Workshops and machine builders run cylinders and air tools from a shared compressed-air line. The air arrives wet and dirty, at a pressure that wanders, and without oil. They need one compact unit for the wall or a cabinet panel that cleans the air, holds a pressure set by hand and adds oil mist: a filter, regulator and lubricator.

The user must see outlet pressure, water level, oil level and drip rate from the front. Nobody should shift the setting by a knock, and an unlocked setting must show. Excess outlet pressure must vent when the setting is lowered. Bowls come off without tools, but never by accident, and a burst bowl must not throw fragments. Oil is topped up with the line live.

We are a pneumatics maker with machining, presswork, sheet work, welding, metal casting, plastics and rubber moulding, painting and assembly. Suppliers cover forgings, extrusions, powder metal, springs, seals, plating, instruments and standard hardware.

| Item | Target or limit |
|---|---|
| Volume | 100,000 a year |
| Supply; proof | 1.0 MPa; 1.5 MPa |
| Outlet setting | 0.05 to 0.8 MPa |
| Shift on locking | 0.01 MPa at most |
| Hand effort | 2 N·m to set, 50 N to unlock |
| Flow | 500 L/min free air at 0.5 MPa outlet |
| Particles stopped | 50 µm and larger |
| Oil feed | from 50 L/min upward |
| Oil charge | at least 40 cm³ |
| Air and surroundings | 5 to 60 °C |
| Width × height × depth from wall | 130 × 230 × 115 mm |
| Dry mass | 1.2 kg at most |
| Pipes | G3/8 (ISO 228), in line, left to right |
| Wall | two M6 screws, 70 mm apart vertically; pipe axis 41 mm from wall |
| Panel | M42 × 1.5 mounting thread |

## Design

**1. What the pressure does**

The largest load is a bowl being pushed off. A 43 mm seal at 1.0 MPa gives π/4 × 43² × 1.0 = 1,450 N, and half as much again at proof. The bowl joint has to carry that and still open by hand.

**2. Two bodies, because three do not fit**

Separate filter, regulator and lubricator modules of 53 mm with two 11 mm joints would be 181 mm wide. Squeezed into 130 mm, each would be 36 mm wide, too narrow for the 44.4 mm diaphragm seat used here. I put the regulator above the filter in one body and the lubricator beside it: 53 + 11 + 53 = 117 mm.

The bodies, bonnet, spacer, clamp and bracket are aluminium A380. Zinc is about 2.5 times as dense. Only 0.14 kg of castings changed to zinc would use up the 0.2 kg mass margin, and six castings hold more than that.

**3. Holding the set pressure**

A piston would need a sliding seal. On a 30 mm bore it is 94 mm long, and at only 0.1 N/mm it drags 9 N, or 0.013 MPa. A nitrile diaphragm has no sliding seal. Its effective diameter is about 30 mm, an area of 707 mm².

- The main spring has 3.5 mm wire, a 17.5 mm mean diameter and 4.5 active coils. Its rate is 79,000 × 3.5⁴ / (8 × 17.5³ × 4.5) = 61 N/mm.
- The nut travels 9.5 × 1.25 = 11.9 mm. The first 1 mm is idle, so that a backed-off regulator shuts and vents. The rest gives 10.9 × 61 / 707 = 0.94 MPa.
- The 9 mm valve seat would put 64 N of supply force on a plain poppet. A hole through the poppet leads outlet pressure under its 8 mm tail, which leaves about 13 N.
- When outlet pressure is too high, the diaphragm lifts its relief seat off the poppet stem and air leaves through the bonnet.

**4. A setting that stays put and shows when it is loose**

A locknut needs a spanner and shows nothing. Instead the knob lifts 4 mm. That takes its ten ribs out of 30 teeth on the bonnet and uncovers an orange ring. Ribs and teeth are pointed, so the knob turns at most 6° as it drops. Even 12°, with play, moves the nut 0.04 mm, or 0.004 MPa.

The M8 thread is left-handed, so clockwise raises the pressure. At 700 N and a friction of 0.12, thread and thrust washer take about 0.5 N·m each. The 40 mm knob passes through the M42 × 1.5 panel nut.

**5. Clear bowls inside steel**

Metal bowls would hide the levels. Polycarbonate bowls show them through four guard windows, each 9.5 × 50 mm. The bowl's thinnest side wall is 2.1 mm, behind the O-ring groove: 1.0 × 17.8 / 2.1 = 8.5 MPa.

Small fragments of a burst bowl could pass a 9.5 mm window, so stainless mesh is welded over each one from outside. Its 0.5 mm wires leave 1.6 mm openings, while the bowl wall behind them is at least 2.5 mm thick, so only thin slivers could pass end-on. If fragments block the mesh, each cross wire carries 1.0 × 22.5 × 2.1 = 47 N, or 240 MPa. The mesh clears the nibs that snap the bowl in by 0.7 mm. It dims the view of the levels: 58% of each window stays open.

A 1.2 mm steel guard backs the bowl floor and carries the thrust on four 16 mm lugs, which turn 45° onto a ledge. A single-start screw thread would need several turns. The load acts about 1.3 mm outside the guard wall, so the lugs bend at 1,450 × 1.3 / (64 × 1.2² / 6) = 123 MPa, and 184 MPa at proof. A sprung latch in the front notch blocks turning.

**6. Cleaning the air**

Sixteen slanted vanes spin the air and throw water at the bowl wall. A baffle keeps the sump still. Air then passes inward through a 40 µm sintered bronze element, 24 mm outside, 18 mm inside and 21.5 mm long. Two turns of the drain knob lift its seal 1.6 mm.

**7. Oil at 50 and at 500 L/min**

A fixed throat that draws oil at 50 L/min would lose about 100 times the pressure at 500 L/min. So a rubber flap nearly shuts the 10 mm bore and bends aside as flow rises. A venturi with a 1.5 mm throat runs beside it from port to port and sees the whole pressure drop.

Oil rises through a strainer, a tube and a check ball to a needle under a clear dome. The needle tapers from 1.48 to 1.3 mm in a 1.5 mm jet. For refilling, the plug vents the bowl while its thread still holds. A ball then shuts off the supply, except for a 0.5 mm bleed that refills the bowl afterwards.

**8. One joint that also hangs the unit**

Clamp and bracket draw over 30° wedge lips, each with one M5 screw at 1.5 N·m, or about 1,500 N. With a friction of 0.15 the wedges press each body to the spacer with about 1.9 kN. Pressure inside the joint's O-ring groove parts them with only 420 N.

**Making 100,000 a year**

- Bodies: die-cast with draft and with pockets that even out the walls, milled, drilled, then sent out for vacuum impregnation, because machining opens pores. Painted last.
- Bonnet: die-cast and turned. Spacer, clamp and bracket: die-cast close to size.
- Knob, ring, panel nut, guide, deflector, baffle, latches, under-plate, relief seat, cap and fill plug: moulded acetal.
- Bowls, dome and drip tube: polycarbonate from polished tools. The jet's pin is lapped, because the jet sets the drip rate.
- Guards: drawn in four stages, trimmed and pierced. Woven mesh is cut, curved and spot-welded over the windows, then guard and mesh are painted together. Diaphragm plate: pressed and zinc plated.
- Diaphragm, flap and poppet face: compression-moulded nitrile.
- Poppet, needle, bush, charging seat and drain parts: turned brass.
- Adjusting screw and nut: cold-headed and threaded.
- Element and strainer: sintered bronze. Pickup tube: cut from extruded stock.
- Springs: coiled, with the main spring's ends ground.
- Bought: 40 mm gauge, port plug, O-rings, screws, washers, balls, pin and clip.

**Assembly**

1. Fit poppet, return spring, deflector and valve guide from below, then element and baffle.
2. Stake relief seat, diaphragm and plate together and lay them in. Add the main spring.
3. Load screw, washer, nut and stop pin into the bonnet from below. Fix the bonnet with four M4 screws.
4. Add panel nut, indicator ring and knob.
5. In the lubricator, fit charging valve, under-plate with flap and tube, drip tube, dome with needle, and fill plug.
6. Snap bowls into guards, fit the drain, twist the bowls in and snap on the latches.
7. Join both bodies to the spacer with bracket and clamp. Fit gauge and plug, then leak-test.

**Check against the brief**

| Target | Verdict |
|---|---|
| 100,000 a year | Met in the choice of processes; tooling not costed |
| 1.0 MPa; 1.5 MPa proof | To be tested; bowl wall and lugs worked above |
| 0.05 to 0.8 MPa | Met by calculation: vented to 0.94 MPa without flow |
| Locking shift 0.01 MPa | Met: 0.004 MPa with play |
| 2 N·m; 50 N | About 1 N·m and an estimated 35 N; to be tested |
| 500 L/min | To be tested |
| 50 µm | Met by a 40 µm element |
| Oil from 50 L/min | To be tested; estimated start 40 L/min |
| Oil 40 cm³ | Met: 50 cm³ |
| 5 to 60 °C | To be tested |
| 130 × 230 × 115 mm | Met: 117 × 208 × 102 mm, knob lifted and gauge included |
| 1.2 kg | Met: about 1.0 kg |
| Pipes, wall | Met: G3/8 in line; 7 × 11 mm slots 70 mm apart, axis at 41 mm |
| Panel | Partly met: the thread is M42 × 1.5, but the drip dome stands higher than the panel's seat and the oil plug lower, so the panel must stop short of the lubricator or have a second opening there; the buyer must still be asked which, if either, will do |
| Live refilling | To be tested; the bleed keeps hissing |
| Pressure and drips seen from the front | Pressure met: the 40 mm gauge faces front and taps the regulator's outlet. Drips to be checked by eye: they show for 5.5 mm between nozzle and boss |
| Levels seen from the front | To be checked through the mesh; the windows reach down to 13 mm above the bowl floor, and the guard hides the rest |
| Fragments held | Not yet met: mesh with 1.6 mm openings covers the windows, but the latch's slots, up to 2.5 mm wide, stay bare for up to 7 mm below it, and the guard's floor has a 17.6 mm hole for the bowl's 17 mm boss. A boss that broke off could shoot out there, and the drain with it. Before release, the floor must reach in to the drain's 8 mm shank, and right across under the oil bowl, with both bosses shortened to suit, and the latch must reach 7 mm lower to cover its slots; the model still has the wide holes and the short latch. Then guard and mesh must pass a burst test |
| No shift by a knock | To be tested; the ribs hold the knob until it is lifted about 3 mm, against an estimated 35 N |
| Unlocked setting shows | Met: the 4 mm lift uncovers the whole 3.1 mm ring |
| Excess pressure vents | To be tested; it leaves through a 1.5 mm hole in the relief seat |
| Bowls off by hand, not by accident | Not yet met: the latch, itself to be tested, must be pulled down before a bowl turns, but then a bowl under pressure can be turned out too |

Weak spots still open:

- The short, stiff spring costs 61 / 707 = 0.09 MPa of outlet pressure per millimetre of valve opening. At 700 N its wire reaches about 950 MPa with the curvature factor, so its set needs testing.
- Solvents attack polycarbonate and must be kept away. The bowls need a warning that says so, and the buyer has yet to tell which oils and cleaners they will meet.
- The guard lugs stay cold-worked after the last draws, so their cracking limit needs a proof test.

The gravest one: the latch prevents accidents, not deliberate opening under pressure, which could shoot the bowl off with 1,450 N at 1.0 MPa. The line must be vented first, and before release the bayonet must be changed, and tested, so that a bowl under pressure can't be turned out by hand. The lugs could drop into pockets in the ledge, so that a bowl must first be lifted against the pressure. Still to be worked out are the pockets' depth, how to mill them behind the ledge, more room above the bowl's rim, which has only 0.4 mm, and whether the bowl drops in by itself against the drag of its O-ring. The model doesn't have this change.

design.py (build123d, millimetres) builds the pieces and their assembly, and ends with product, the parts list, where each made piece names the folder of its shop programs. Part 1 of 2:

FILE: design.py
"""Filter-regulator and lubricator, size 30, with G3/8 ports. Air flows toward +x."""
from math import radians, sqrt, tan

from build123d import *


# Heights (_Z) count from the port axis. A piece's origin lies on its own axis, at that height unless it says otherwise.
AXIS_Z = 117
STOCK = 0.4  # left on castings for machining
DRAFT = 2  # die castings
SUB = Mode.SUBTRACT
ALLOY, POM, BRASS, NBR, STAINLESS = "aluminium A380", "acetal (POM)", "brass C360", "rubber NBR", "stainless steel 304"

# Both bodies
BODY, FRONT_W, PAD_W, CORNER_R = 53, 45, 38, 4
SKIRT_Z, WAIST_Z, RIDGE_W, BLOCK_W = -27, 9.5, 26, 27
LIP_T, WEDGE = 2, 30  # wedge lips under the clamps
RAIL_Z, RAIL_H, RAIL_OUT = 15, 3, 1.6
PORT_D, PORT_P, PORT_L, PORT_DRILL, PORT_DEPTH = 16.66, 1.337, 12.5, 15, 14.7  # G3/8, ISO 228
LEDGE_D, LEDGE_Z, RACE_D, RACE_H, NOTCH_W = 46, -23.5, 50, 2, 16.8  # bayonet
SEAL_D, CEILING_Z = 43, -13  # bowl seat
LEAD, LEAD_W, SEAL_LEAD = 30, 0.35, 1.45  # cones that lead O-rings in: angle, usual width, width at the bowl seat

# Regulator body
DECK_Z = 20
BARREL_D = 40  # between the clamps
CHAMBER_D, CHAMBER_Z, RIM_D, RIM_H, RIM_GROOVE, RIM_DEPTH = 35, 11, 44.4, 0.8, 2.5, 2.4  # diaphragm chamber
SEAT_D, SEAT_Z, THROAT_Z, OUTLET_D, STEM_D = 9, -7, 5, 8, 4  # valve
BOSS_D, BOSS_Z, GUIDE_M, GUIDE_P, GUIDE_L = 24, -19, 18, 1, 9.5  # seat of the valve guide
SENSE_X, SENSE_D = 9, 2
GAUGE_D, GAUGE_P, GAUGE_L, GAUGE_DRILL, GAUGE_BOSS = 9.73, 0.907, 8.5, 8.8, 16  # G1/8, ISO 228
GLAND_H, GLAND_GAP = 2, 1.2  # recess for an O-ring of 1.5 cord
SCREW_X, SCREW_Y, SCREW_Z = 18, 20, 26.5

# Bonnet and knob
FLANGE_Z, PANEL_M, PANEL_P, PANEL_Z, RELIEF_D, RELIEF_W = 31.5, 42, 1.5, 43.5, 39.8, 2.65
PANEL_NUT_D, PANEL_NUT_H = 50, 8
NECK_D, RING_D, RING_H, SPIGOT_D = 34.5, 32, 3.3, 32.8
ROOF_Z, CROWN_Z, TOOTH_H, TEETH, HEX_AF, HEX_Z, VENT_D, VENT_Z = 68.5, 72, 3.3, 30, 22, 42.5, 2.5, 25
KNOB_Z, KNOB_TOP, KNOB_D, KNOB_TOP_D, FLUTES = 47.5, 87, 40, 37.5, 8
TONGUE_Z, TONGUE_ROOT, TONGUE_W, SLIT = 57, 68, 6, 1
LIFT, BARB_Z, BARB_R, DETENT_R, BEAD_R = 4, 60, 15.9, 15.75, 16.2  # knob detent
KEEPER_Z = BARB_Z + LIFT + (SPIGOT_D / 2 - BARB_R) / 2  # the shoulder that keeps the knob on

# Setting spring and diaphragm
ADJUST_M, ADJUST_P, ADJUST_TURNS, SQUARE_AF = 8, 1.25, 9.5, 6
WASHER_T, COLLAR_T, NUT_H, NUT_FLANGE, NUT_HUB, STOP_D, STOP_L = 1.6, 2.5, 10, 4, 13.4, 3, 12
NUT_Z = ROOF_Z - WASHER_T - COLLAR_T
NUT_TRAVEL = ADJUST_TURNS * ADJUST_P
STOP_Z = -NUT_H - NUT_TRAVEL - STOP_D / 2  # from the screw's collar
SCREW_TIP, SCREW_TOP, COLLAR_D, SQUARE_Z = STOP_Z - 4.5, 19.5, 15, CROWN_Z - NUT_Z - 0.5  # from the screw's collar
DIAPHRAGM_Z, DIAPHRAGM_T, PLATE_D, PLATE_RIM, PLATE_T, PLATE_H, PLATE_R, STUD_D = DECK_Z - RIM_H, 1, 26, 31, 1, 6, 1.5, 6
PLATE_Z = DIAPHRAGM_Z + DIAPHRAGM_T
SPRING_Z, SPRING_TOP = PLATE_Z + PLATE_T, NUT_Z - NUT_FLANGE
STROKE, POPPET_TRAVEL, RELIEF_LIFT = 3.5, 3.5, 0.5
BACK_OFF = 1  # backed right off, the relief seat stands so far above the stem: the longest spring still leaves the valve shut

# Poppet and filter
HEAD_D, HEAD_T, FACE_T, TAIL_D, TAIL_Z, TIP_Z, TAIL_RING_Z = 10.5, 2, 1.5, 8, -20, 16.5, -17
HEAD_Z, BALANCE_D, BALANCE_Z, CROSS_D, CROSS_Z = SEAT_Z - FACE_T, 2.2, -4.6, 1.5, -5.5
WELL_Z, VANE_H, VANE_ROOT, VANE_L, VANES, GUIDE_FLANGE, GUIDE_AF = -30, 3, 13.5, 3.7, 16, 2.5, 10
ELEMENT_D, ELEMENT_BORE, BAFFLE_Z, BAFFLE_M, BAFFLE_P, BAFFLE_L = 24, 18, -46, 8, 1.25, 8
ELEMENT_Z, GUIDE_TOP = BOSS_Z - VANE_H - GUIDE_FLANGE, BOSS_Z + GUIDE_L - 1.5 * GUIDE_P

# Bowls, guards and latches
GUARD_D, GUARD_FOOT_D, GUARD_T, GUARD_Z, GUARD_R, GUARD_HOLE = 45, 43.2, 1.2, -101, 10, 17.6
LUG_D, LUG_W, TWIST, DISH = 49.2, 16, 45, 10
WINDOW_W, WINDOW_TOP, WINDOW_Z, WINDOW_POINT, WINDOW_ANGLES = 9.5, -33.5, -83.5, 2.5, (45, 135)
MESH_W, MESH_H, MESH_HOLE, MESH_WIRE = 14.5, 55, 1.6, 0.5  # over each window
BOWL_BOSS, BOWL_D, BOWL_T = 17, 40.3, 3
SHOULDER_Z, BOWL_GROOVE, NIB_W, NIB_CATCH = -17.5, 2.6, 8, 0.5
FLOOR_Z = GUARD_Z + GUARD_T + BOWL_T
LATCH_W, LATCH_Y, LATCH_TOP, LATCH_Z, LATCH_TRAVEL = 16.2, 24.7, -24, -47.5, 6.5
SLOT_X, SLOT_W, LEG_TOP, TAPER_Z = 7, 2.5, -28, -56
COIL_Y, COIL_TOP, COIL_Z, COIL_SEAT = 21.9, -28, -43.5, 2

# Drain cock
DRAIN_D, DRAIN_Z, COCK_Z, KNURL_D, KNURLS = 8, -103.2, -106.5, 11.5, 36
DRAIN_L, COCK_H = FLOOR_Z - COCK_Z, AXIS_Z + COCK_Z
DRAIN_AF, DRAIN_FLANGE, DRAIN_SEAT, DRAIN_THROAT, DRAIN_THROAT_L = 12, 3, 8.5, 5.7, 6.5
DRAIN_M, DRAIN_P, DRAIN_TURNS, DRAIN_BORE, DRAIN_MOUTH = 5, 0.8, 2, 2.2, 6
DRAIN_LIFT = DRAIN_TURNS * DRAIN_P
STEM_ROOT, STEM_GLAND, STEM_PORT, STEM_PORT_Z, STEM_FIT, STEM_FIT_L = 4.1, 1.5, 2, -3.4, 3.9, 5
CLIP_D, CLIP_T, CLIP_Z = 7, 0.9, DRAIN_Z - FLOOR_Z - 1.1  # DIN 6799 7

# Lubricator
TOP_Z, BLOCK_Y, BLOCK_Z = 13, 22, 9
DOME_X, DOME_Y, DOME_BOSS, DOME_Z, DOME_D, DOME_TOP, DOME_NECK, DOME_NECK_Z = -4.5, 4, 22, 20.5, 17.5, 33.5, 10.5, 38
FILL_X, FILL_Y, FILL_BOSS, FILL_Z, FILL_D, FILL_H = 5.5, -14, 15.8, 13.5, 14.5, 9.5
CAP_D, CAP_H, CAP_Z = 12.5, 10, DOME_NECK_Z + 0.8
DOME_M, FILL_M, FINE_P, PLUG_L, SOCKET_L, SOCKET_Z = 14, 10, 1, 7.5, 9, 10
DOME_FLANGE, DOME_SEAT, DOME_FOOT, DOME_BORE, DOME_AF = 19, 19, 12.7, 9.7, 16
# Place, top and diameter of the boss, thread, and height of the seat
SOCKETS = [(DOME_X, DOME_Y, DOME_Z, DOME_BOSS, DOME_M, DOME_SEAT), (FILL_X, FILL_Y, FILL_Z, FILL_BOSS, FILL_M, FILL_Z)]
FILL_VENT_Z = -3
DRIP_D, DRIP_Z, DRIP_FOOT, DRIP_TOP, JET_D, NOZZLE_Z = 8.4, 7.8, 9.3, 29, 1.5, 26
BUSH_D, BUSH_Z, BUSH_TOP, BUSH_BORE, BUSH_STEP, NEEDLE_M, NEEDLE_P, NEEDLE_TURNS = 7.5, 30, 39, 5, 35.5, 4, 0.5, 3
# The venturi runs beside the flap's bore from port to port, so the oil is drawn by all the pressure that the flap takes
VENTURI_Y, VENTURI_Z, VENTURI_D, VENTURI_THROAT, VENTURI_X = 2.5, 5.5, 2.5, 1.5, DOME_X - 1.5
BORE_D, BORE_Z, FLAP_X, FLAP_T, FLAP_BEND, TROUGH_X, TROUGH = 10, -1.5, -6, 1.4, 65, -4, (7.6, 10.7)
BORE_CORES = {1: 11, -1: 3}  # how far the die's pins reach beyond the outlet and the inlet
RISER_Y, GASKET_GAP, UNDER_T, BALL_D, CHECK_Z, BARB_TOP, TUBE_D, TUBE_L = 9.7, 1.2, 3, 3, -19, -22, 6, 66
UNDER_Z, UNDER_COLLAR = CEILING_Z - GASKET_GAP, 5.4
RISER_D, RISER_L, RISER_MOUTH, DRIP_HOLE, CHECK_X = 2.5, 18, 1.5, 2, -3  # the check ball lies beside the riser, so it can't shut it
UNDER_SCREWS = [(2.5, -7.6), (-10.2, 8.2)]
UNDER_PLAN = [(-9.7, -8.2, 3), (0, -12.5, 4), (6.6, -12.5, 4), (6.6, -3, 4), (1.5, 14.3, 4), (-9.5, 14.3, 4), (-15, 9.5, 4.5),
              (-15, 3.5, 3), (-9.7, 0.3, 1.5)]
CHARGE_X, CHARGE_Y, CHARGE_Z, CHARGE_D, CHARGE_L, CHARGE_POCKET, CHARGE_WELL = -13, -4, -9.4, 6, 9, 4.5, 7.5
FEED_Y, FEED_D = -2.8, 1.5  # from the inlet to the charging valve, beside its ball

# Joint and wall bracket
SPACER, CLAMP_W, CLAMP_H, CLAMP_Y, CLAMP_GAP, HEAD_Y = 11, 36, 18, 28.5, 0.8, 27.3
SPACER_BORE, FACE_RING, FACE_GROOVE, JAW_TIP = 12, 19, 1.55, 15
WALL_Y, FOOT_W, FOOT_L, FOOT_T, MOUNT_PITCH, MOUNT_SLOT = 41, 16, 89, 4, 70, (11, 7)

# Gauge, from the body's face outward
BEZEL_D, DIAL_Z, LENS_Z, GAUGE_H, SWEEP, REST = 42, 30, 32.5, 34, 270, 8

# Springs: wire, outside diameter, active coils, free length, fitted length
SPRINGS = {
    "Main spring": (3.5, 21, 4.5, 39.3, SPRING_TOP - SPRING_Z),
    "Return spring": (0.7, 7, 4, 14.5, TAIL_Z - WELL_Z),
    "Latch spring": (0.4, 3.2, 16, 20.5, COIL_TOP - COIL_Z),
    "Charging spring": (0.15, 2.3, 6, 6, CHARGE_WELL - 2.65),
}


def slope(height, degrees=DRAFT):
    return height * tan(radians(degrees))


def outline(points, plane=Plane.XY):
    """A face through corners (u, v), or (u, v, radius) where they are rounded."""
    with BuildSketch(plane) as sketch:
        Polygon(*[p[:2] for p in points], align=None)
        for u, v, radius in (p for p in points if len(p) == 3):
            fillet(sketch.vertices().sort_by_distance((u, v, 0))[0], radius)
    return sketch.sketch


def mirrored(half):
    """The corners of a shape that is symmetric about its v axis."""
    return [*half, *[(-u, *rest) for u, *rest in reversed(half) if u]]


def turned(*profile, at=(0, 0, 0), along=(0, 0, 1), mode=Mode.ADD):
    """Revolves corners (radius, height) into the piece that is being built."""
    plane = Plane(at, z_dir=along)
    revolve(outline(profile, Plane(at, plane.x_dir, -plane.y_dir)), Axis(at, along), mode=mode)


def hole(at, along, *steps, draft=0):
    """A stepped hole: (diameter, depth) for each step. Cored holes narrow by their draft."""
    profile, start = [(0, 0)], 0
    for d, depth in steps:
        profile += [(d / 2, start), (d / 2 - slope(depth - start, draft), depth)]
        start = depth
    turned(*profile, (0, start), at=at, along=along, mode=SUB)


def cored(at, along, d, depth, draft=DRAFT):
    """A blind pocket with draft and a rounded floor."""
    turned((0, 0), (d / 2, 0), (d / 2 - slope(depth, draft), depth, 0.8), (0, depth), at=at, along=along, mode=SUB)


def groove(root_d, z, width, outer_d):
    turned((root_d / 2, z), (outer_d / 2, z), (outer_d / 2, z + width), (root_d / 2, z + width), mode=SUB)


def lead_in(at, along, d, width=LEAD_W):
    """The cone at the mouth of a bore that an O-ring enters."""
    turned((d / 2, 0), (d / 2 + width, 0), (d / 2, slope(width, 90 - LEAD)), at=at, along=along, mode=SUB)


UP, DOWN = (0, 0, 1), (0, 0, -1)
SIDES = (1, -1)
CORNERS = [(i, j) for i in SIDES for j in SIDES]


def body_plan(length, z):
    half = [(FRONT_W / 2 - 0.3, -BODY / 2, CORNER_R), (FRONT_W / 2, -PAD_W / 2, 0.8), (length / 2, -PAD_W / 2)]
    return outline(mirrored(half + [(u, -v, *r) for u, v, *r in reversed(half)]), Plane.XY.offset(z))


def lip_back(y):
    """Thickness of a wedge lip at y from the axis."""
    return LIP_T + slope(PAD_W / 2 - y, WEDGE)


def add_lips(top):
    for i, j in CORNERS:
        lip = [(-STOCK, RIDGE_W / 2), (lip_back(RIDGE_W / 2), RIDGE_W / 2), (LIP_T, PAD_W / 2), (-STOCK, PAD_W / 2)]
        extrude(outline([(i * (BODY / 2 - x), j * y) for x, y in lip], Plane.XY.offset(-WAIST_Z - 1)), top + WAIST_Z + 1)


def core_module():
    """What both castings share: bowl seat, bayonet notches, port cores, grooves for the spacer's rails and flow arrow."""
    race_z, r = LEDGE_Z + RACE_H, SEAL_D / 2
    turned((0, SKIRT_Z), (LEDGE_D / 2 - 0.3, SKIRT_Z), (LEDGE_D / 2 - 0.5, race_z), (r - 0.25, race_z + 2),
           (r - 0.45, CEILING_Z), (0, CEILING_Z), mode=SUB)
    for size in ((NOTCH_W, RACE_D), (RACE_D, NOTCH_W)):
        with BuildSketch(Plane.XY.offset(SKIRT_Z)) as notches:
            RectangleRounded(*size, 0.8)
        extrude(notches.sketch, race_z - SKIRT_Z, taper=1.5, mode=SUB)
    for i, j in CORNERS:
        cored((i * 18, j * 22, SKIRT_Z), UP, 4.4, 13)
    for i in SIDES:
        hole((i * (BODY / 2 + STOCK), 0, 0), (-i, 0, 0), (PORT_DRILL, PORT_DEPTH), draft=DRAFT)
    with Locations(*[(i * BODY / 2, 0, j * RAIL_Z) for i, j in CORNERS]):
        Box(2 * RAIL_OUT + 0.6, BODY, RAIL_H + 0.4, mode=SUB)
    arrow = mirrored([(0, 9), (3.5, 2), (1.25, 2), (1.25, -9)])  # on the back
    extrude(outline(arrow, Plane((0, BODY / 2, -RAIL_Z), UP, (0, 1, 0))), 0.5, both=True, mode=SUB)


def machine_module():
    """Bowl seat, bayonet race, port faces and G3/8 ports."""
    hole((0, 0, SKIRT_Z), UP, (LEDGE_D, LEDGE_Z - SKIRT_Z))
    hole((0, 0, LEDGE_Z), UP, (RACE_D, RACE_H))
    for i in SIDES:
        split(bisect_by=Plane((i * BODY / 2, 0, 0), z_dir=(-i, 0, 0)))
        hole((i * BODY / 2, 0, 0), (-i, 0, 0), (PORT_D, PORT_L), (PORT_DRILL, PORT_DEPTH))
    turned((SEAL_D / 2 - 1, SKIRT_Z), (SEAL_D / 2, SKIRT_Z), (SEAL_D / 2, CEILING_Z), (SEAL_D / 2 - 1, CEILING_Z), mode=SUB)
    lead_in((0, 0, LEDGE_Z + RACE_H), UP, SEAL_D, SEAL_LEAD)


def regulator_casting():
    with BuildPart() as part:
        extrude(body_plan(BODY + 2 * STOCK, SKIRT_Z), DECK_Z + STOCK - SKIRT_Z)
        for j in SIDES:  # the waist that takes the clamps
            with BuildSketch(Plane((0, j * BODY / 2, 0), (1, 0, 0), (0, -j, 0))):
                Rectangle(2 * BODY, 2 * WAIST_Z + 0.4)
                with Locations((0, j * 5)):
                    RectangleRounded(BLOCK_W - 1, 2 * WAIST_Z, 3)
            extrude(amount=(BODY - RIDGE_W) / 2, taper=1.5, mode=SUB)
        turned((0, -WAIST_Z - 1), (BARREL_D / 2, -WAIST_Z - 1), (BARREL_D / 2, DECK_Z), (0, DECK_Z))
        for j in SIDES:
            turned((0, 0), (GAUGE_BOSS / 2 + 0.5, 0), (GAUGE_BOSS / 2, (BODY - RIDGE_W) / 2), (0, (BODY - RIDGE_W) / 2), at=(0, j * RIDGE_W / 2, 0), along=(0, j, 0))
        add_lips(WAIST_Z + 1)
        core_module()
        # inlet gallery round the valve boss, and its window into the inlet port
        for arc, start, top in ((288, 36, SEAT_Z - 0.5), (56, 152, -2)):
            rise = top - CEILING_Z
            section = [(BOSS_D / 2, CEILING_Z), (16.5, CEILING_Z), (16.5 - slope(rise), top, 0.8), (BOSS_D / 2 + slope(rise), top, 0.8)]
            revolve(outline(section, Plane.XZ.rotated((0, 0, start))), Axis.Z, arc, mode=SUB)
        # valve boss, valve chamber with its raised seat, and throat
        turned((0, CEILING_Z), (BOSS_D / 2, CEILING_Z), (BOSS_D / 2 - 0.25, BOSS_Z), (0, BOSS_Z))
        turned((0, BOSS_Z), (8, BOSS_Z), (7.5, SEAT_Z + 1, 0.6), (5.4, SEAT_Z + 1, 0.6), (4.8, SEAT_Z - STOCK), (4, SEAT_Z - STOCK),
               (3.5, THROAT_Z - STOCK), (0, THROAT_Z - STOCK), mode=SUB)
        # diaphragm chamber, with pockets that keep the walls even
        cored((0, 0, DECK_Z + STOCK), DOWN, CHAMBER_D + 1, DECK_Z + STOCK - CHAMBER_Z)
        for i, j in CORNERS:
            cored((i * 7.2, j * 10, CHAMBER_Z), DOWN, 7.5, 15)
            cored((i * 22, j * 13.2, DECK_Z + STOCK), DOWN, 3.6, 9)
            cored((i * SCREW_X, j * SCREW_Y, DECK_Z + STOCK), DOWN, 3.1, 7)
        for j in SIDES:
            cored((0, j * BODY / 2, 0), (0, -j, 0), GAUGE_DRILL - 0.6, GAUGE_L + 1)
    return part.part


def make_regulator_body():
    with BuildPart() as part:
        add(regulator_casting())
        machine_module()
        split(bisect_by=Plane.XY.offset(DECK_Z), keep=Keep.BOTTOM)
        hole((0, 0, DECK_Z), DOWN, (RIM_D, RIM_H))
        groove(RIM_D - 2 * RIM_GROOVE, DECK_Z - RIM_DEPTH, RIM_DEPTH, RIM_D)
        for i, j in CORNERS:
            hole((i * SCREW_X, j * SCREW_Y, DECK_Z), DOWN, (4, 12))
        hole((0, 0, BOSS_Z), UP, (GUIDE_M + 2 * GLAND_GAP, GLAND_H), (GUIDE_M, GUIDE_L), (GUIDE_M - GUIDE_P, SEAT_Z - BOSS_Z),
             (SEAT_D, THROAT_Z - BOSS_Z), (STEM_D + 0.1, DECK_Z - BOSS_Z))
        lead_in((0, 0, BOSS_Z), UP, GUIDE_M + 2 * GLAND_GAP)
        hole((0, 0, 0), (1, 0, 0), (OUTLET_D, BODY / 2))
        hole((SENSE_X, 0, 0), UP, (SENSE_D, DECK_Z))
        for j in SIDES:
            hole((0, j * BODY / 2, 0), (0, -j, 0), (GAUGE_D, GAUGE_L), (GAUGE_DRILL, GAUGE_L + 1.7), (3, BODY / 2))
    return part.part


def trough(top, mode):
    """The room under the bore that the flap stands in, from the ceiling up"""
    with BuildSketch(Plane((TROUGH_X, 0, CEILING_Z))) as plan:
        RectangleRounded(*TROUGH, 1)
    extrude(plan.sketch, top - CEILING_Z, taper=1.5, mode=mode)


def lubricator_casting():
    with BuildPart() as part:
        extrude(body_plan(BODY + 2 * STOCK, SKIRT_Z), TOP_Z - SKIRT_Z)
        step = [(RIDGE_W / 2, TOP_Z), (RIDGE_W / 2, -WAIST_Z + 0.1), (BODY / 2, -WAIST_Z - 0.2), (BODY / 2, TOP_Z)]
        for j in SIDES:
            extrude(outline([(j * y, z) for y, z in step], Plane.YZ), BODY, both=True, mode=SUB)
        add_lips(TOP_Z)
        for j in SIDES:  # the lips' upper corners
            corner = [(j * PAD_W / 2, WAIST_Z), (j * PAD_W / 2, TOP_Z), (j * (RIDGE_W / 2 + 0.5), TOP_Z)]
            extrude(outline(corner, Plane.YZ), BODY, both=True, mode=SUB)
        for j in SIDES:  # blocks between the clamps
            with BuildSketch(Plane((0, j * RIDGE_W / 2, -1), (1, 0, 0), (0, j, 0))):
                Rectangle(BLOCK_W + 0.4, 2 * BLOCK_Z + 2)
            extrude(amount=BLOCK_Y - RIDGE_W / 2, taper=1.5)
        fillet([e for e in part.edges() if abs(abs(e.center().Y) - BLOCK_Y) < 0.01 and abs(e.center().Z) < 2], 2.5)
        for x, y, top, d, *_ in SOCKETS:
            turned((0, 0), (d / 2, 0), (d / 2, TOP_Z), (d / 2 - slope(top - TOP_Z), top + STOCK), (0, top + STOCK), at=(x, y, 0))
        core_module()
        for i, length in BORE_CORES.items():
            hole((i * (BODY / 2 - PORT_DEPTH + STOCK), 0, BORE_Z), (-i, 0, 0), (BORE_D - 0.4, length), draft=1.5)
        cored((DOME_X, DOME_Y, DOME_Z + STOCK), DOWN, DOME_M - 1.6, DOME_Z - SOCKET_Z)
        cored((DOME_X, DOME_Y, SOCKET_Z + STOCK), DOWN, DRIP_D - 0.8, SOCKET_Z - DRIP_Z)
        hole((FILL_X, FILL_Y, FILL_Z + STOCK), DOWN, (FILL_M - 1.5, FILL_Z + STOCK), draft=DRAFT)
        hole((FILL_X, FILL_Y, CEILING_Z), UP, (FILL_M - 1.5, -CEILING_Z), draft=DRAFT)
        trough(BORE_Z, SUB)
        # pockets that keep the walls even
        with BuildSketch(Plane((-5.4, -12.4, CEILING_Z + 19.7), z_dir=DOWN)):
            RectangleRounded(8.8, 9.6, 2.3)
        extrude(amount=19.7, taper=-DRAFT, mode=SUB)
        cored((5.3, 12.2, CEILING_Z), UP, 11, 19.7)
        cored((TROUGH_X, 0, BORE_Z), UP, 7, 3.6)
        cored((6.8, -3.3, TOP_Z), DOWN, 4.5, 5)
        cored((4.2, -1, CEILING_Z), UP, 4.5, 4.5)
        with BuildSketch(Plane((-7, BLOCK_Y, -1), (1, 0, 0), (0, -1, 0))):
            RectangleRounded(8.5, 15, 2)
        extrude(amount=9.3, taper=3, mode=SUB)
    return part.part


def make_lubricator_body():
    with BuildPart() as part:
        add(lubricator_casting())
        machine_module()
        hole((-BODY / 2, 0, BORE_Z), (1, 0, 0), (BORE_D, BODY))
        hole((BODY / 2, VENTURI_Y, VENTURI_Z), (-1, 0, 0), (VENTURI_D, BODY / 2 - VENTURI_X), (VENTURI_THROAT, BODY))
        hole((DOME_X, DOME_Y, DOME_Z), DOWN, (DOME_FLANGE + 0.4, DOME_Z - DOME_SEAT))
        for x, y, z, d, m, seat in SOCKETS:
            hole((x, y, z), UP, (d + 1, 1))
            hole((x, y, z), DOWN, (m + 2 * GLAND_GAP, z - seat + GLAND_H), (m, SOCKET_L), (m - FINE_P, DOME_Z - SOCKET_Z))
            lead_in((x, y, seat), DOWN, m + 2 * GLAND_GAP)
        hole((DOME_X, DOME_Y, SOCKET_Z), DOWN, (DRIP_D, SOCKET_Z - DRIP_Z))
        hole((DOME_X, VENTURI_Y, DRIP_Z), DOWN, (DRIP_HOLE, DRIP_Z - VENTURI_Z))
        hole((DOME_X, RISER_Y, CEILING_Z), UP, (RISER_D, RISER_L), (RISER_MOUTH, SOCKET_Z - CEILING_Z))
        hole((CHARGE_X, CHARGE_Y, CEILING_Z), UP, (CHARGE_D, CHARGE_Z - CEILING_Z - 0.5), (CHARGE_D - 0.2, CHARGE_Z - CEILING_Z))
        hole((CHARGE_X, FEED_Y, CHARGE_Z), UP, (FEED_D, 4))
        for x, y in UNDER_SCREWS:
            hole((x, y, CEILING_Z), UP, (3, 7.5), (2.5, 8.5))
    return part.part


def bonnet_casting():
    top, stop = CROWN_Z + TOOTH_H, PLATE_Z + PLATE_H + RELIEF_LIFT
    with BuildPart() as part:
        extrude(body_plan(BODY, DECK_Z), FLANGE_Z - DECK_Z, taper=1)
        turned((0, FLANGE_Z), (PANEL_M / 2 + 0.5, FLANGE_Z), (PANEL_M / 2 + 0.25, PANEL_Z + STOCK), (NECK_D / 2 + STOCK, PANEL_Z + STOCK),
               (NECK_D / 2 + 0.3, KNOB_Z + STOCK), (SPIGOT_D / 2 + 0.7, KNOB_Z + STOCK), (SPIGOT_D / 2 + 0.3, 66), (15.3, 70), (15.1, top),
               (12.7, top), (12.5, CROWN_Z), (0, CROWN_Z))
        # gaps between the lock teeth, whose points steer the knob's ribs in
        gap = mirrored([(0.7, CROWN_Z), (0.75, top - 1.5), (1.65, top)])
        cutter = extrude(outline(gap, Plane.YZ.offset(12.1)), 3.5, (1, 0, 0), mode=Mode.PRIVATE)
        with PolarLocations(0, TEETH):
            add(cutter, mode=SUB)
        # spring chamber, and the hexagon that keys the adjusting nut
        turned((0, DECK_Z), (CHAMBER_D / 2, DECK_Z), (CHAMBER_D / 2 - 0.7, 39, 3), (14.2, HEX_Z), (0, HEX_Z), mode=SUB)
        with BuildSketch(Plane.XY.offset(HEX_Z)) as key:
            RegularPolygon(HEX_AF / 2 + 0.1 + slope(ROOF_Z - HEX_Z), 6, major_radius=False)
            fillet(key.vertices(), 1)
        extrude(amount=ROOF_Z - HEX_Z, taper=DRAFT, mode=SUB)
        with BuildSketch(Plane.XY.offset(stop)):  # six ribs stop the diaphragm's plate
            with PolarLocations(15.3, 6, 30):
                Rectangle(5, 2.5)
        extrude(amount=HEX_Z - stop, taper=-DRAFT)
        hole((0, 0, CROWN_Z), DOWN, (ADJUST_M + 0.5, CROWN_Z - ROOF_Z), draft=DRAFT)
        for i, j in CORNERS:
            with BuildSketch(Plane((i * SCREW_X, j * (SCREW_Y + 5), FLANGE_Z), (0, 1, 0), DOWN)):
                SlotCenterToCenter(10, 10)
            extrude(amount=FLANGE_Z - SCREW_Z, taper=DRAFT, mode=SUB)
            hole((i * SCREW_X, j * SCREW_Y, DECK_Z), UP, (4.9, SCREW_Z - DECK_Z), draft=DRAFT)
            for x, y in ((22.4, 10.5), (8.8, 23)):
                cored((i * x, j * y, DECK_Z), UP, 4, 8)
    return part.part


# The bonnet's turned outside, from the crown down
BONNET_PROFILE = [(SPIGOT_D / 2, 68), (SPIGOT_D / 2, KNOB_Z), (NECK_D / 2, KNOB_Z), (NECK_D / 2, PANEL_Z),
                  (PANEL_M / 2 - 2.5, PANEL_Z), (PANEL_M / 2, PANEL_Z - 2.5), (PANEL_M / 2, FLANGE_Z)]
# Two grooves with a bead between them for the knob's tongues; the square shoulder keeps the knob on
DETENT_PROFILE = [(SPIGOT_D / 2, KEEPER_Z), (DETENT_R, KEEPER_Z), (DETENT_R, BARB_Z + LIFT - 1.1), (BEAD_R, BARB_Z + LIFT - 1.7),
                  (BEAD_R, BARB_Z + 0.8), (DETENT_R, BARB_Z), (DETENT_R, BARB_Z - 1.6), (SPIGOT_D / 2, BARB_Z - 2.4)]


def make_bonnet():
    with BuildPart() as part:
        add(bonnet_casting())
        turned(*BONNET_PROFILE, (PANEL_M / 2 + 1, FLANGE_Z), (PANEL_M / 2 + 1, 68), mode=SUB)
        turned(*DETENT_PROFILE, mode=SUB)
        groove(RING_D, KNOB_Z, RING_H, NECK_D)
        groove(RELIEF_D, FLANGE_Z, RELIEF_W, PANEL_M + 2)
        hole((0, BODY / 2, VENT_Z), (0, -1, 0), (VENT_D, 11))  # vent
    return part.part


def make_panel_nut():
    """Origin on its underside."""
    with BuildPart() as part:
        with BuildSketch() as plan:
            Circle(PANEL_NUT_D / 2)
            with PolarLocations(PANEL_NUT_D / 2 + 11, 8, 22.5):
                Circle(12, mode=SUB)
        extrude(amount=PANEL_NUT_H, taper=1)
        turned((PANEL_NUT_D / 2 - 1.5, PANEL_NUT_H), (PANEL_NUT_D / 2, PANEL_NUT_H - 1.2), (PANEL_NUT_D / 2, PANEL_NUT_H), mode=SUB)
        Hole(PANEL_M / 2)
    return part.part


def make_indicator_ring():
    """Shows when the knob is unlocked. Origin on its underside"""
    r, top = RING_D / 2 + 0.05, RING_H - 0.2
    with BuildPart() as part:
        turned((r + 0.4, 0), (NECK_D / 2, 0), (NECK_D / 2 - 0.05, top), (r, top), (r, 0.7))
    return part.part


KNOB_BORE = [(17.75, KNOB_Z), (17.65, 52.5), (16.75, 54), (16.45, KNOB_TOP - 2.5)]


def make_knob():
    r, top_r, roof = KNOB_D / 2, KNOB_TOP_D / 2, KNOB_BORE[-1][1]
    with BuildPart() as part:
        turned((0, KNOB_TOP), (top_r, KNOB_TOP, 1.5), (r - 0.4, 55.5), (r - 0.3, 50.8), (r - 0.05, 50.3), (r, KNOB_Z, 1.2), *KNOB_BORE, (0, roof))
        with BuildPart(mode=Mode.PRIVATE) as flute:
            extrude(outline(mirrored([(4.2, TONGUE_Z - 0.2), (4.5, KNOB_TOP)]), Plane.XZ), r)
            turned((0, TONGUE_Z - 1), (r - 1.1, TONGUE_Z - 1), (top_r - 0.7, KNOB_TOP), (0, KNOB_TOP), mode=SUB)
        with PolarLocations(0, FLUTES):
            add(flute.part, mode=SUB)
        # pointed lock ribs and the socket for the screw's square
        turned((0, roof), (6.2, roof), (6, CROWN_Z + 0.5), (0, CROWN_Z + 0.5))
        rib = mirrored([(0.1, CROWN_Z), (0.55, CROWN_Z + 0.7), (0.7, roof)])
        for tooth in range(0, TEETH // 2, 3):
            extrude(outline(rib, Plane.YZ.rotated((0, 0, tooth * 360 / TEETH))), 16.9, both=True)
        with BuildSketch(Plane.XY.offset(CROWN_Z)):
            Rectangle(SQUARE_AF + 0.45, SQUARE_AF + 0.45)
        extrude(amount=roof - CROWN_Z, taper=0.6, mode=SUB)
        # two tongues, each with a barb behind its tip that slopes both ways, so that it strips off the core
        x = TONGUE_W / 2
        slit = mirrored([(x + SLIT, TONGUE_Z), (x + SLIT, TONGUE_ROOT), (x, TONGUE_ROOT), (x, TONGUE_Z + SLIT)])
        extrude(outline(slit, Plane.XZ), r, both=True, mode=SUB)
        for start in (80, 260):
            barb = [(17, TONGUE_Z + SLIT), (16.7, TONGUE_Z + SLIT), (BARB_R, BARB_Z - 1.1), (BARB_R, BARB_Z), (17, BARB_Z + (17 - BARB_R) / 2)]
            revolve(outline(barb, Plane.XZ.rotated((0, 0, start))), Axis.Z, 20)
    return part.part


def make_adjusting_screw():
    """M8 left-hand, so that clockwise raises the pressure. Origin under its collar"""
    r = ADJUST_M / 2
    with BuildPart() as part:
        turned((0, SCREW_TIP), (r, SCREW_TIP), (r, 0), (COLLAR_D / 2, 0), (COLLAR_D / 2, COLLAR_T), (r, COLLAR_T), (r, SCREW_TOP - 1), (r - 1, SCREW_TOP), (0, SCREW_TOP))
        hole((0, -r, STOP_Z), (0, 1, 0), (STOP_D - 0.02, ADJUST_M))
        with BuildSketch(Plane.XY.offset(SQUARE_Z)):
            Circle(ADJUST_M)
            Rectangle(SQUARE_AF, SQUARE_AF, mode=SUB)
        extrude(amount=20, mode=SUB)
    return part.part


def make_adjusting_nut():
    """Origin on its top; the hub centres the main spring"""
    with BuildPart() as part:
        with BuildSketch():
            RegularPolygon(HEX_AF / 2, 6, major_radius=False)
        extrude(amount=-NUT_FLANGE)
        turned((0, -NUT_FLANGE), (NUT_HUB / 2, -NUT_FLANGE), (NUT_HUB / 2, 0.5 - NUT_H), (NUT_HUB / 2 - 0.5, -NUT_H), (0, -NUT_H))
        hole((0, 0, 0), DOWN, (ADJUST_M + 1, 2), (ADJUST_M, NUT_H))
    return part.part


def make_diaphragm():
    """Origin on its underside. One convolution lets the middle move, and a bead anchors and seals the rim"""
    t, eye, inner, outer = DIAPHRAGM_T, STUD_D / 2 - 0.15, PLATE_D / 2 + 0.2, CHAMBER_D / 2 - 0.3
    bead, low = (RIM_D - RIM_GROOVE) / 2, DIAPHRAGM_T - RIM_DEPTH / 0.8
    with BuildPart() as part:
        with BuildSketch(Plane.XZ):
            with BuildLine():
                Polyline((inner + t, 0), (eye, 0), (eye, t), (inner, t))
                ThreePointArc((inner, t), ((inner + outer) / 2, t + 2), (outer, t))
                Polyline((outer, t), (bead, t), (bead, 0), (outer - t, 0), (outer - t, t))
                ThreePointArc((outer - t, t), ((inner + outer) / 2, 2), (inner + t, t))
                Line((inner + t, t), (inner + t, 0))
            make_face()
        revolve(axis=Axis.Z)
        turned((bead - 0.85, t), (bead + 0.85, t), (bead + 0.85, low, 0.8), (bead - 0.85, low, 0.8))
    return part.part


def plate_wall(rim_r):
    """Underside and top of the diaphragm's plate, each from the floor to the rim."""
    r, t = PLATE_D / 2, PLATE_T
    return [(r, 0, PLATE_R + t), (r, PLATE_H - t, t), (rim_r, PLATE_H - t)], [(r - t, t, PLATE_R), (r - t, PLATE_H, 2 * t), (rim_r, PLATE_H)]


def make_diaphragm_plate():
    """A shallow cup that seats the main spring; its rim meets the bonnet's ribs. Origin on its underside"""
    under, top = plate_wall(PLATE_RIM / 2)
    with BuildPart() as part:
        turned((STUD_D / 2 + 0.1, 0), *under, *top[::-1], (STUD_D / 2 + 0.1, PLATE_T))
    return part.part


def make_relief_seat(staked=True):
    """Origin under the diaphragm, which a narrow ridge seals. The stem's tip shuts its hole, and its sleeve
    and ribs land on the body, which then carries the main spring while the air is off"""
    r, grip, tip, foot = STUD_D / 2, DIAPHRAGM_T + PLATE_T, TIP_Z + BACK_OFF - DIAPHRAGM_Z, CHAMBER_Z + STROKE - DIAPHRAGM_Z
    head = [(r, grip), (4.5, grip), (4.2, grip + 1.3), (0.75, grip + 1.3)] if staked else [(r, grip + 2.8), (0.75, grip + 2.8)]
    with BuildPart() as part:
        turned((0.75, tip - 0.25), (2.3, tip - 1.8), (2.35, foot), (4.3, foot), (4.5, -2), (10, -2), (10, 0), (4.5, 0), (4.1, 0.25), (r, 0.25), *head)
        with BuildSketch(Plane.XY.offset(-2)):
            with PolarLocations(6.4, 6, 30):
                Rectangle(5, 1.6)
        extrude(amount=foot + 2, taper=1)
    return part.part


# The poppet's turned outside, from the stem's tip down
POPPET_PROFILE = [(0.5, TIP_Z), (STEM_D / 2, TIP_Z - 1.5), (STEM_D / 2, HEAD_Z), (HEAD_D / 2, HEAD_Z), (HEAD_D / 2, HEAD_Z - HEAD_T),
                  (TAIL_D / 2 - 0.12, HEAD_Z - HEAD_T), (TAIL_D / 2 - 0.12, TAIL_Z + 0.3), (TAIL_D / 2 - 0.42, TAIL_Z)]


def make_poppet():
    with BuildPart() as part:
        turned((0, TIP_Z), *POPPET_PROFILE, (0, TAIL_Z))
        groove(TAIL_D - 2 * GLAND_GAP, TAIL_RING_Z - GLAND_H / 2, GLAND_H, HEAD_D)
        # these holes lead outlet pressure under the tail, which balances the poppet
        hole((0, 0, TAIL_Z), UP, (BALANCE_D, BALANCE_Z - TAIL_Z))
        hole((0, -STEM_D, CROSS_Z), (0, 1, 0), (CROSS_D, 2 * STEM_D))
    return part.part


def make_poppet_face():
    """Bonded to the poppet's head, and pressed 0.2 into the seat"""
    with BuildPart() as part:
        turned((STEM_D / 2, HEAD_Z), (HEAD_D / 2 - 0.2, HEAD_Z), (HEAD_D / 2 - 0.3, SEAT_Z + 0.2), (STEM_D / 2, SEAT_Z + 0.2))
    return part.part


def make_valve_guide():
    """A threaded ring, and on three ribs a well for the poppet that ends in a hexagon and the baffle's stud.
    It is tightened to 1.5 N m, the baffle by the fingers"""
    r, flange, stop, end = GUIDE_M / 2, BOSS_Z - VANE_H, HEAD_Z - HEAD_T - POPPET_TRAVEL, BAFFLE_Z - BAFFLE_L + 1
    top, foot = GUIDE_TOP, ELEMENT_Z - 2
    with BuildPart() as part:
        turned((7.3, top), (r - 0.8, top), (r, top - 0.8), (r, flange), (ELEMENT_D / 2 + 0.2, flange),
               (ELEMENT_D / 2 + 0.1, ELEMENT_Z), (ELEMENT_BORE / 2 - 0.15, ELEMENT_Z), (ELEMENT_BORE / 2 - 0.3, foot), (7.1, foot))
        turned((TAIL_D / 2 + 0.3, stop), (5, stop), (5.15, foot), (4.9, WELL_Z - 1), (4.2, WELL_Z - 3), (BAFFLE_M / 2, BAFFLE_Z + 1),
               (BAFFLE_M / 2, end), (2.2, end), (1.9, WELL_Z - 2.5), (0, WELL_Z - 2.5), (0, WELL_Z), (TAIL_D / 2 - 0.1, WELL_Z),
               (TAIL_D / 2 + 0.05, stop - 0.8))
        for angle in (0, 120, 240):
            extrude(outline(mirrored([(0.8, foot), (0.6, stop - 1)]), Plane.XZ.offset(4.8)).rotate(Axis.Z, angle), 2.7)
        with BuildSketch(Plane.XY.offset(WELL_Z - 3)):
            RegularPolygon(GUIDE_AF / 2, 6, major_radius=False, rotation=30)
            Circle(BAFFLE_M / 2, mode=SUB)
        extrude(amount=-7)
    return part.part


VANE = [(-2.2, 0), (-0.7, 0), (2.2, -VANE_H), (0.7, -VANE_H)]


def make_deflector():
    """Origin on its top. The slanted vanes spin the air"""
    with BuildPart() as part:
        turned((GUIDE_M / 2 + 0.15, 0), (14.3, 0), (14.3, -VANE_H), (14.1, -8), (12.7, -8), (12.5, -VANE_H), (GUIDE_M / 2 + 0.15, -VANE_H))
        for k in range(VANES):
            extrude(outline(VANE, Plane.XZ.offset(VANE_ROOT)).rotate(Axis.Z, k * 360 / VANES), VANE_L)
    return part.part


def make_element():
    """Porous, 40 micrometres. Origin on its underside."""
    with BuildPart() as part:
        with BuildSketch():
            Circle(ELEMENT_D / 2)
            Circle(ELEMENT_BORE / 2, mode=SUB)
        extrude(amount=ELEMENT_Z - BAFFLE_Z)
    return part.part


def make_baffle():
    """Keeps the sump still. Origin under the element."""
    r, spigot = BAFFLE_M / 2, ELEMENT_BORE / 2 - 0.15
    with BuildPart() as part:
        turned((0, -BAFFLE_L), (r, -BAFFLE_L), (r, 0), (spigot - 1.5, 0), (spigot - 1.3, 2), (spigot - 0.15, 2), (spigot, 0), (13.5, 0), (13.5, -2),
               (6.2, -2.4), (6.2, -5), (16, -8.6), (16, -10), (14.5, -10), (6.3, -7.2), (6, -BAFFLE_L - 2), (0, -BAFFLE_L - 2))
    return part.part


def guard_wall(flange_r):
    """Outside and inside of the drawn cup, each from the hole in its dished floor to the flange."""
    r, eye, foot, t = GUARD_D / 2, GUARD_HOLE / 2, GUARD_FOOT_D / 2 - 0.2, GUARD_T
    outside = [(eye, GUARD_Z), (foot, GUARD_Z + slope(foot - eye, DISH), GUARD_R), (r, TAPER_Z), (r, LEDGE_Z, 0.5), (flange_r, LEDGE_Z)]
    inside = [(eye, GUARD_Z + t), (foot - t, GUARD_Z + t + slope(foot - t - eye, DISH), GUARD_R - t), (r - t, TAPER_Z),
              (r - t, LEDGE_Z + t, 0.5 + t), (flange_r, LEDGE_Z + t)]
    return outside, inside


def add_bowl(*boss):
    """Floor and corner have the guard's inner form, so that the steel backs them. The boss runs from the inside to the outside."""
    r, collar, top, nest = BOWL_D / 2, SEAL_D / 2 - 0.15, CEILING_Z - 0.4, guard_wall(LUG_D / 2)[1][:3]
    foot = r - slope(TAPER_Z - GUARD_Z, 0.55)
    turned((BOWL_BOSS / 2, GUARD_Z + GUARD_T), *nest, (collar, -22), (collar, top - 0.8), (collar - 0.5, top), (17.8, top),
           (foot - BOWL_T + 0.2, FLOOR_Z + 1.5, GUARD_R - GUARD_T - BOWL_T), (BOWL_BOSS / 2, FLOOR_Z), *boss)
    turned((foot, GUARD_Z), (r, TAPER_Z), (r, -24.5), (collar, -22), (GUARD_D, -22), (GUARD_D, GUARD_Z), mode=SUB)
    groove(SEAL_D - 3.2, SHOULDER_Z, BOWL_GROOVE, SEAL_D)  # for the O-ring
    # two nibs snap into the guard's windows, so that bowl and guard turn and come off as one
    tip, catch = GUARD_D / 2 - GUARD_T + NIB_CATCH, WINDOW_TOP - 0.5
    with BuildPart(mode=Mode.PRIVATE) as nibs:
        turned((r - 0.5, catch), (tip, catch), (tip, catch - 1), (r - 0.5, catch - 7))
        Box(BODY, NIB_W, 2 * BODY, mode=Mode.INTERSECT)
    add(nibs.part)


def make_filter_bowl():
    r, gland, boss = DRAIN_D / 2 + 0.1, DRAIN_D / 2 + GLAND_GAP, BOWL_BOSS / 2
    with BuildPart() as part:
        add_bowl((boss - 0.1, FLOOR_Z + 2), (gland, FLOOR_Z + 2), (gland, FLOOR_Z - GLAND_H), (r, FLOOR_Z - GLAND_H), (r + 0.1, DRAIN_Z),
                 (boss - 1, DRAIN_Z), (boss - 0.1, DRAIN_Z + 1))
        with BuildSketch(Plane.XY.offset(FLOOR_Z)):  # keys the drain's body
            RegularPolygon(DRAIN_AF / 2 + 0.1, 6, major_radius=False)
        extrude(amount=2, taper=-1, mode=SUB)
        lead_in((0, 0, FLOOR_Z), DOWN, 2 * gland)
    return part.part


def make_oil_bowl():
    foot = GUARD_Z - 2.5
    with BuildPart() as part:
        add_bowl((6, FLOOR_Z), (5, foot + BOWL_T), (0, foot + BOWL_T), (0, foot), (BOWL_BOSS / 2 - 0.2, foot, 1.5))
    return part.part


WINDOW = mirrored([(0, WINDOW_Z, 1.5), (WINDOW_W / 2, WINDOW_Z + WINDOW_POINT, 1.5), (WINDOW_W / 2, WINDOW_TOP, 1.5)])
# The latch's spring stands on the shoulders of the middle slot, and its rod runs in the tail. The ends of the other two stop the latch.
SPRING_SLOT = mirrored([(1.1, COIL_Z - LATCH_TRAVEL - 1, 1), (1.1, COIL_Z), (1.9, COIL_Z, 0.2), (1.9, COIL_TOP + COIL_SEAT + 0.5, 0.6)])
LEG_SLOT = mirrored([(SLOT_W / 2, LATCH_Z - LATCH_TRAVEL - 0.65, 1.2), (SLOT_W / 2, LEG_TOP + 0.65, 1.2)])
LATCH_SLOTS = [SPRING_SLOT, *[[(x + i * SLOT_X, z, r) for x, z, r in LEG_SLOT] for i in SIDES]]


def make_guard():
    outside, inside = guard_wall(LUG_D / 2)
    with BuildPart() as part:
        turned(*outside, *inside[::-1])
        with BuildSketch():  # the flange is trimmed to four lugs
            Circle(GUARD_D / 2 + 0.25)
            for angle in (TWIST, -TWIST):
                Rectangle(BODY, LUG_W, rotation=angle)
        extrude(amount=GUARD_Z, mode=Mode.INTERSECT)
        for angle in WINDOW_ANGLES:
            extrude(outline(WINDOW, Plane.XZ.rotated((0, 0, angle))), GUARD_D, both=True, mode=SUB)
        for slot in LATCH_SLOTS:
            extrude(outline(slot, Plane.XZ), GUARD_D, (0, -1, 0), mode=SUB)
    return part.part


def make_window_mesh():
    """Keeps fragments in. Woven, but drawn flat and with a plain edge, which is welded to the guard's outside"""
    (foot, low, _), (r, knee) = guard_wall(LUG_D / 2)[0][1:3]
    pitch, middle = MESH_HOLE + MESH_WIRE, (WINDOW_TOP + WINDOW_Z) / 2
    top, end = middle + MESH_H / 2, middle - MESH_H / 2
    end_r = r - (r - foot) * (knee - end) / (knee - low)  # it follows the guard's taper
    with BuildPart() as part:
        turned((r, top), (r, knee), (end_r, end), (end_r + MESH_WIRE, end), (r + MESH_WIRE, knee), (r + MESH_WIRE, top))
        with BuildSketch(Plane((0, 0, middle), (1, 0, 0), (0, -1, 0))):
            Rectangle(MESH_W, MESH_H + 1)
            with GridLocations(pitch, pitch, 5, 25):
                Rectangle(MESH_HOLE, MESH_HOLE, mode=SUB)
        extrude(amount=GUARD_D, mode=Mode.INTERSECT)
    return part.part


LATCH_BARB, LEG_LOW, LEG_HIGH = 0.7, -43, -36
LATCH_HOOK = -sqrt((GUARD_D / 2 - GUARD_T) ** 2 - (LATCH_W / 2 + LATCH_BARB) ** 2)


def make_latch():
    """Drawn in its place on the guard."""
    x, hook, root, face = LATCH_W / 2, LATCH_HOOK, 1.7 - LATCH_Y, Plane.XZ.offset(LATCH_Y)
    with BuildPart() as part:
        extrude(outline(mirrored([(x - 1.8, -LATCH_Y), (x, 1.3 - LATCH_Y), (x, -20)]), Plane.XY.offset(LATCH_TOP)), LATCH_Z - 1.5 - LATCH_TOP)
        extrude(outline(mirrored([(0, LATCH_Z - 1.5), (x, LATCH_Z), (x, LATCH_TOP)]), Plane.XZ), GUARD_D, mode=Mode.INTERSECT)
        hole((0, 0, 0), DOWN, (GUARD_D + 0.2, -GUARD_Z))
        # on each side a barbed leg that springs, between two stiff keys that take the bowl's twist
        relief = [(x - 2.4, hook), (x - 2.2, root), (x + 1, root), (x + 1, hook)]
        leg = [(x - 0.8, root), (x, root), (x, hook), (x + LATCH_BARB, hook), (x + LATCH_BARB, hook + 0.25), (x - 0.1, hook + 0.75), (x - 0.7, hook + 0.4)]
        key = [(x - 1.6, root), (x, root), (x, hook - 0.2), (x - 1.5, hook - 0.2)]
        for section, low, high, mode in ((relief, LEG_LOW - SLIT, LEG_HIGH + SLIT, SUB), (leg, LEG_LOW, LEG_HIGH, Mode.ADD),
                                         (key, LATCH_Z, LEG_LOW - SLIT, Mode.ADD), (key, LEG_HIGH + SLIT, LEG_TOP, Mode.ADD)):
            for i in SIDES:
                extrude(outline([(i * u, v) for u, v in section], Plane.XY.offset(low)), high - low, UP, mode=mode)
        # the spring's pocket and seat, and the rod that runs through its whole length
        spring_axis = (0, -COIL_Y, 0)
        turned((0, COIL_TOP), (1.75, COIL_TOP), (1.95, LATCH_Z - 2), (0, LATCH_Z - 2), at=spring_axis, mode=SUB)
        extrude(outline(mirrored([(1.65, -COIL_Y - 1), (1.55, 1.4 - COIL_Y)]), Plane.XY.offset(COIL_TOP)), COIL_SEAT, UP)
        turned((0, COIL_TOP), (1.05, COIL_TOP), (0.9, COIL_Z - 0.2), (0.6, COIL_Z - 0.6), (0, COIL_Z - 0.6), at=spring_axis)
        # thumb ridge with its dimple, and the arrows that show how the bowl comes off
        ridge = mirrored([(0, -48.9), (x - 1.8, -47.7), (x - 1.8, -42.8), (0, -44.2)])
        extrude(outline(ridge, face), 1.2, taper=20)
        hole((0, -LATCH_Y - 1.2, -46.8), (0, 1, 0), (2.5, 0.2))
        down = mirrored([(0, -40.5), (1.4, -37), (0.4, -37), (0.4, -29.5)])
        aside = [(1.8, -32.4), (3.4, -32.4), (3.4, -33), (5.6, -32), (3.4, -31), (3.4, -31.6), (1.8, -31.6)]
        for arrow in (down, aside, [(-u, v) for u, v in aside]):
            extrude(outline(arrow, face), 0.3)
    return part.part


# The drain body's turned shank. Origin on the bowl's floor.
DRAIN_PROFILE = [(DRAIN_D / 2 - 0.4, -DRAIN_L), (DRAIN_D / 2, 0.6 - DRAIN_L), (DRAIN_D / 2, 0)]


def make_drain_body():
    """Its hexagon sits in the bowl's floor, and a clip under the bowl keeps it there"""
    with BuildPart() as part:
        with BuildSketch():
            RegularPolygon(DRAIN_AF / 2, 6, major_radius=False)
        extrude(amount=DRAIN_FLANGE)
        turned((0, -DRAIN_L), *DRAIN_PROFILE, (0, 0))
        groove(CLIP_D, CLIP_Z, CLIP_T + 0.05, DRAIN_AF)
        turned((0, 0), (DRAIN_SEAT / 2, 0), (0, DRAIN_SEAT / 2), at=(0, 0, DRAIN_FLANGE), along=DOWN, mode=SUB)
        hole((0, 0, DRAIN_FLANGE), DOWN, (DRAIN_THROAT, DRAIN_THROAT_L), (DRAIN_M, DRAIN_FLANGE + DRAIN_L))
    return part.part


# The drain stem's turned outside, from its tail up. Origin under its head
STEM_STEP = -DRAIN_FLANGE - DRAIN_L - DRAIN_LIFT
STEM_END = STEM_STEP - STEM_FIT_L
STEM_PROFILE = [(STEM_FIT / 2 - 0.25, STEM_END), (STEM_FIT / 2 + 0.02, STEM_END + 0.5), (STEM_FIT / 2 + 0.02, STEM_STEP), (DRAIN_M / 2, STEM_STEP),
                (DRAIN_M / 2, 0), (4.75, 0), (4.75, 1.5)]


def make_drain_stem():
    """Screwed up, it lifts its O-ring off the seat, and the water leaves downward through its bore."""
    with BuildPart() as part:
        turned((0, STEM_END), *STEM_PROFILE, (0, STEM_PROFILE[-1][1]))
        groove(STEM_ROOT, -STEM_GLAND, STEM_GLAND, DRAIN_D)
        hole((0, 0, STEM_END), UP, (DRAIN_BORE, STEM_PORT_Z + 1.1 - STEM_END))
        hole((0, -DRAIN_M, STEM_PORT_Z), (0, 1, 0), (STEM_PORT, 2 * DRAIN_M))
    return part.part


# The drain knob's turned outside, from its mouth up. Origin on its top.
COCK_PROFILE = [(KNURL_D / 2 - 0.5, -COCK_H), (KNURL_D / 2, 0.5 - COCK_H), (KNURL_D / 2, -0.7), (KNURL_D / 2 - 0.7, 0)]

def make_drain_knob():
    """Pressed on the stem's knurl. The floor of its recess meets the body when the cock is open."""
    with BuildPart() as part:
        turned((0, -COCK_H), *COCK_PROFILE, (0, 0))
        with BuildSketch():  # straight knurl
            with PolarLocations(KNURL_D / 2, KNURLS):
                Rectangle(0.3, 0.3, rotation=45)
        extrude(amount=-COCK_H, mode=SUB)
        hole((0, 0, 0), DOWN, (DRAIN_D + 0.4, DRAIN_LIFT), (STEM_FIT, DRAIN_LIFT + STEM_FIT_L), (DRAIN_MOUTH, COCK_H))
    return part.part


def make_under_plate():
    """Clamps the flap's foot, and carries the check ball and the pickup tube. Collars take the screws' load"""
    low, at = UNDER_Z - UNDER_T, (CHECK_X, RISER_Y, 0)
    with BuildPart() as part:
        extrude(outline(UNDER_PLAN, Plane.XY.offset(UNDER_Z)), -UNDER_T)
        with BuildSketch(Plane((CHECK_X, 0, low))):  # stiffening rib
            RectangleRounded(2, 2 * RISER_Y, 0.8)
        extrude(amount=-4, taper=1)
        turned((0, low), (3.7, low), (3.6, BARB_TOP), (2.15, BARB_TOP), (2.1, BARB_TOP - 4), (2.3, BARB_TOP - 4.3),
               (1.9, BARB_TOP - 7), (0, BARB_TOP - 7), at=at)
        turned((0, UNDER_Z), (2.05, UNDER_Z), (1.95, CHECK_Z + 0.95), (1, CHECK_Z), (1.1, BARB_TOP - 7), (0, BARB_TOP - 7), at=at, mode=SUB)
        for x, y in UNDER_SCREWS:
            turned((0, UNDER_Z), (UNDER_COLLAR / 2, UNDER_Z), (UNDER_COLLAR / 2, CEILING_Z), (0, CEILING_Z), at=(x, y, 0))
            hole((x, y, low), UP, (3.4, CEILING_Z - low))
    return part.part
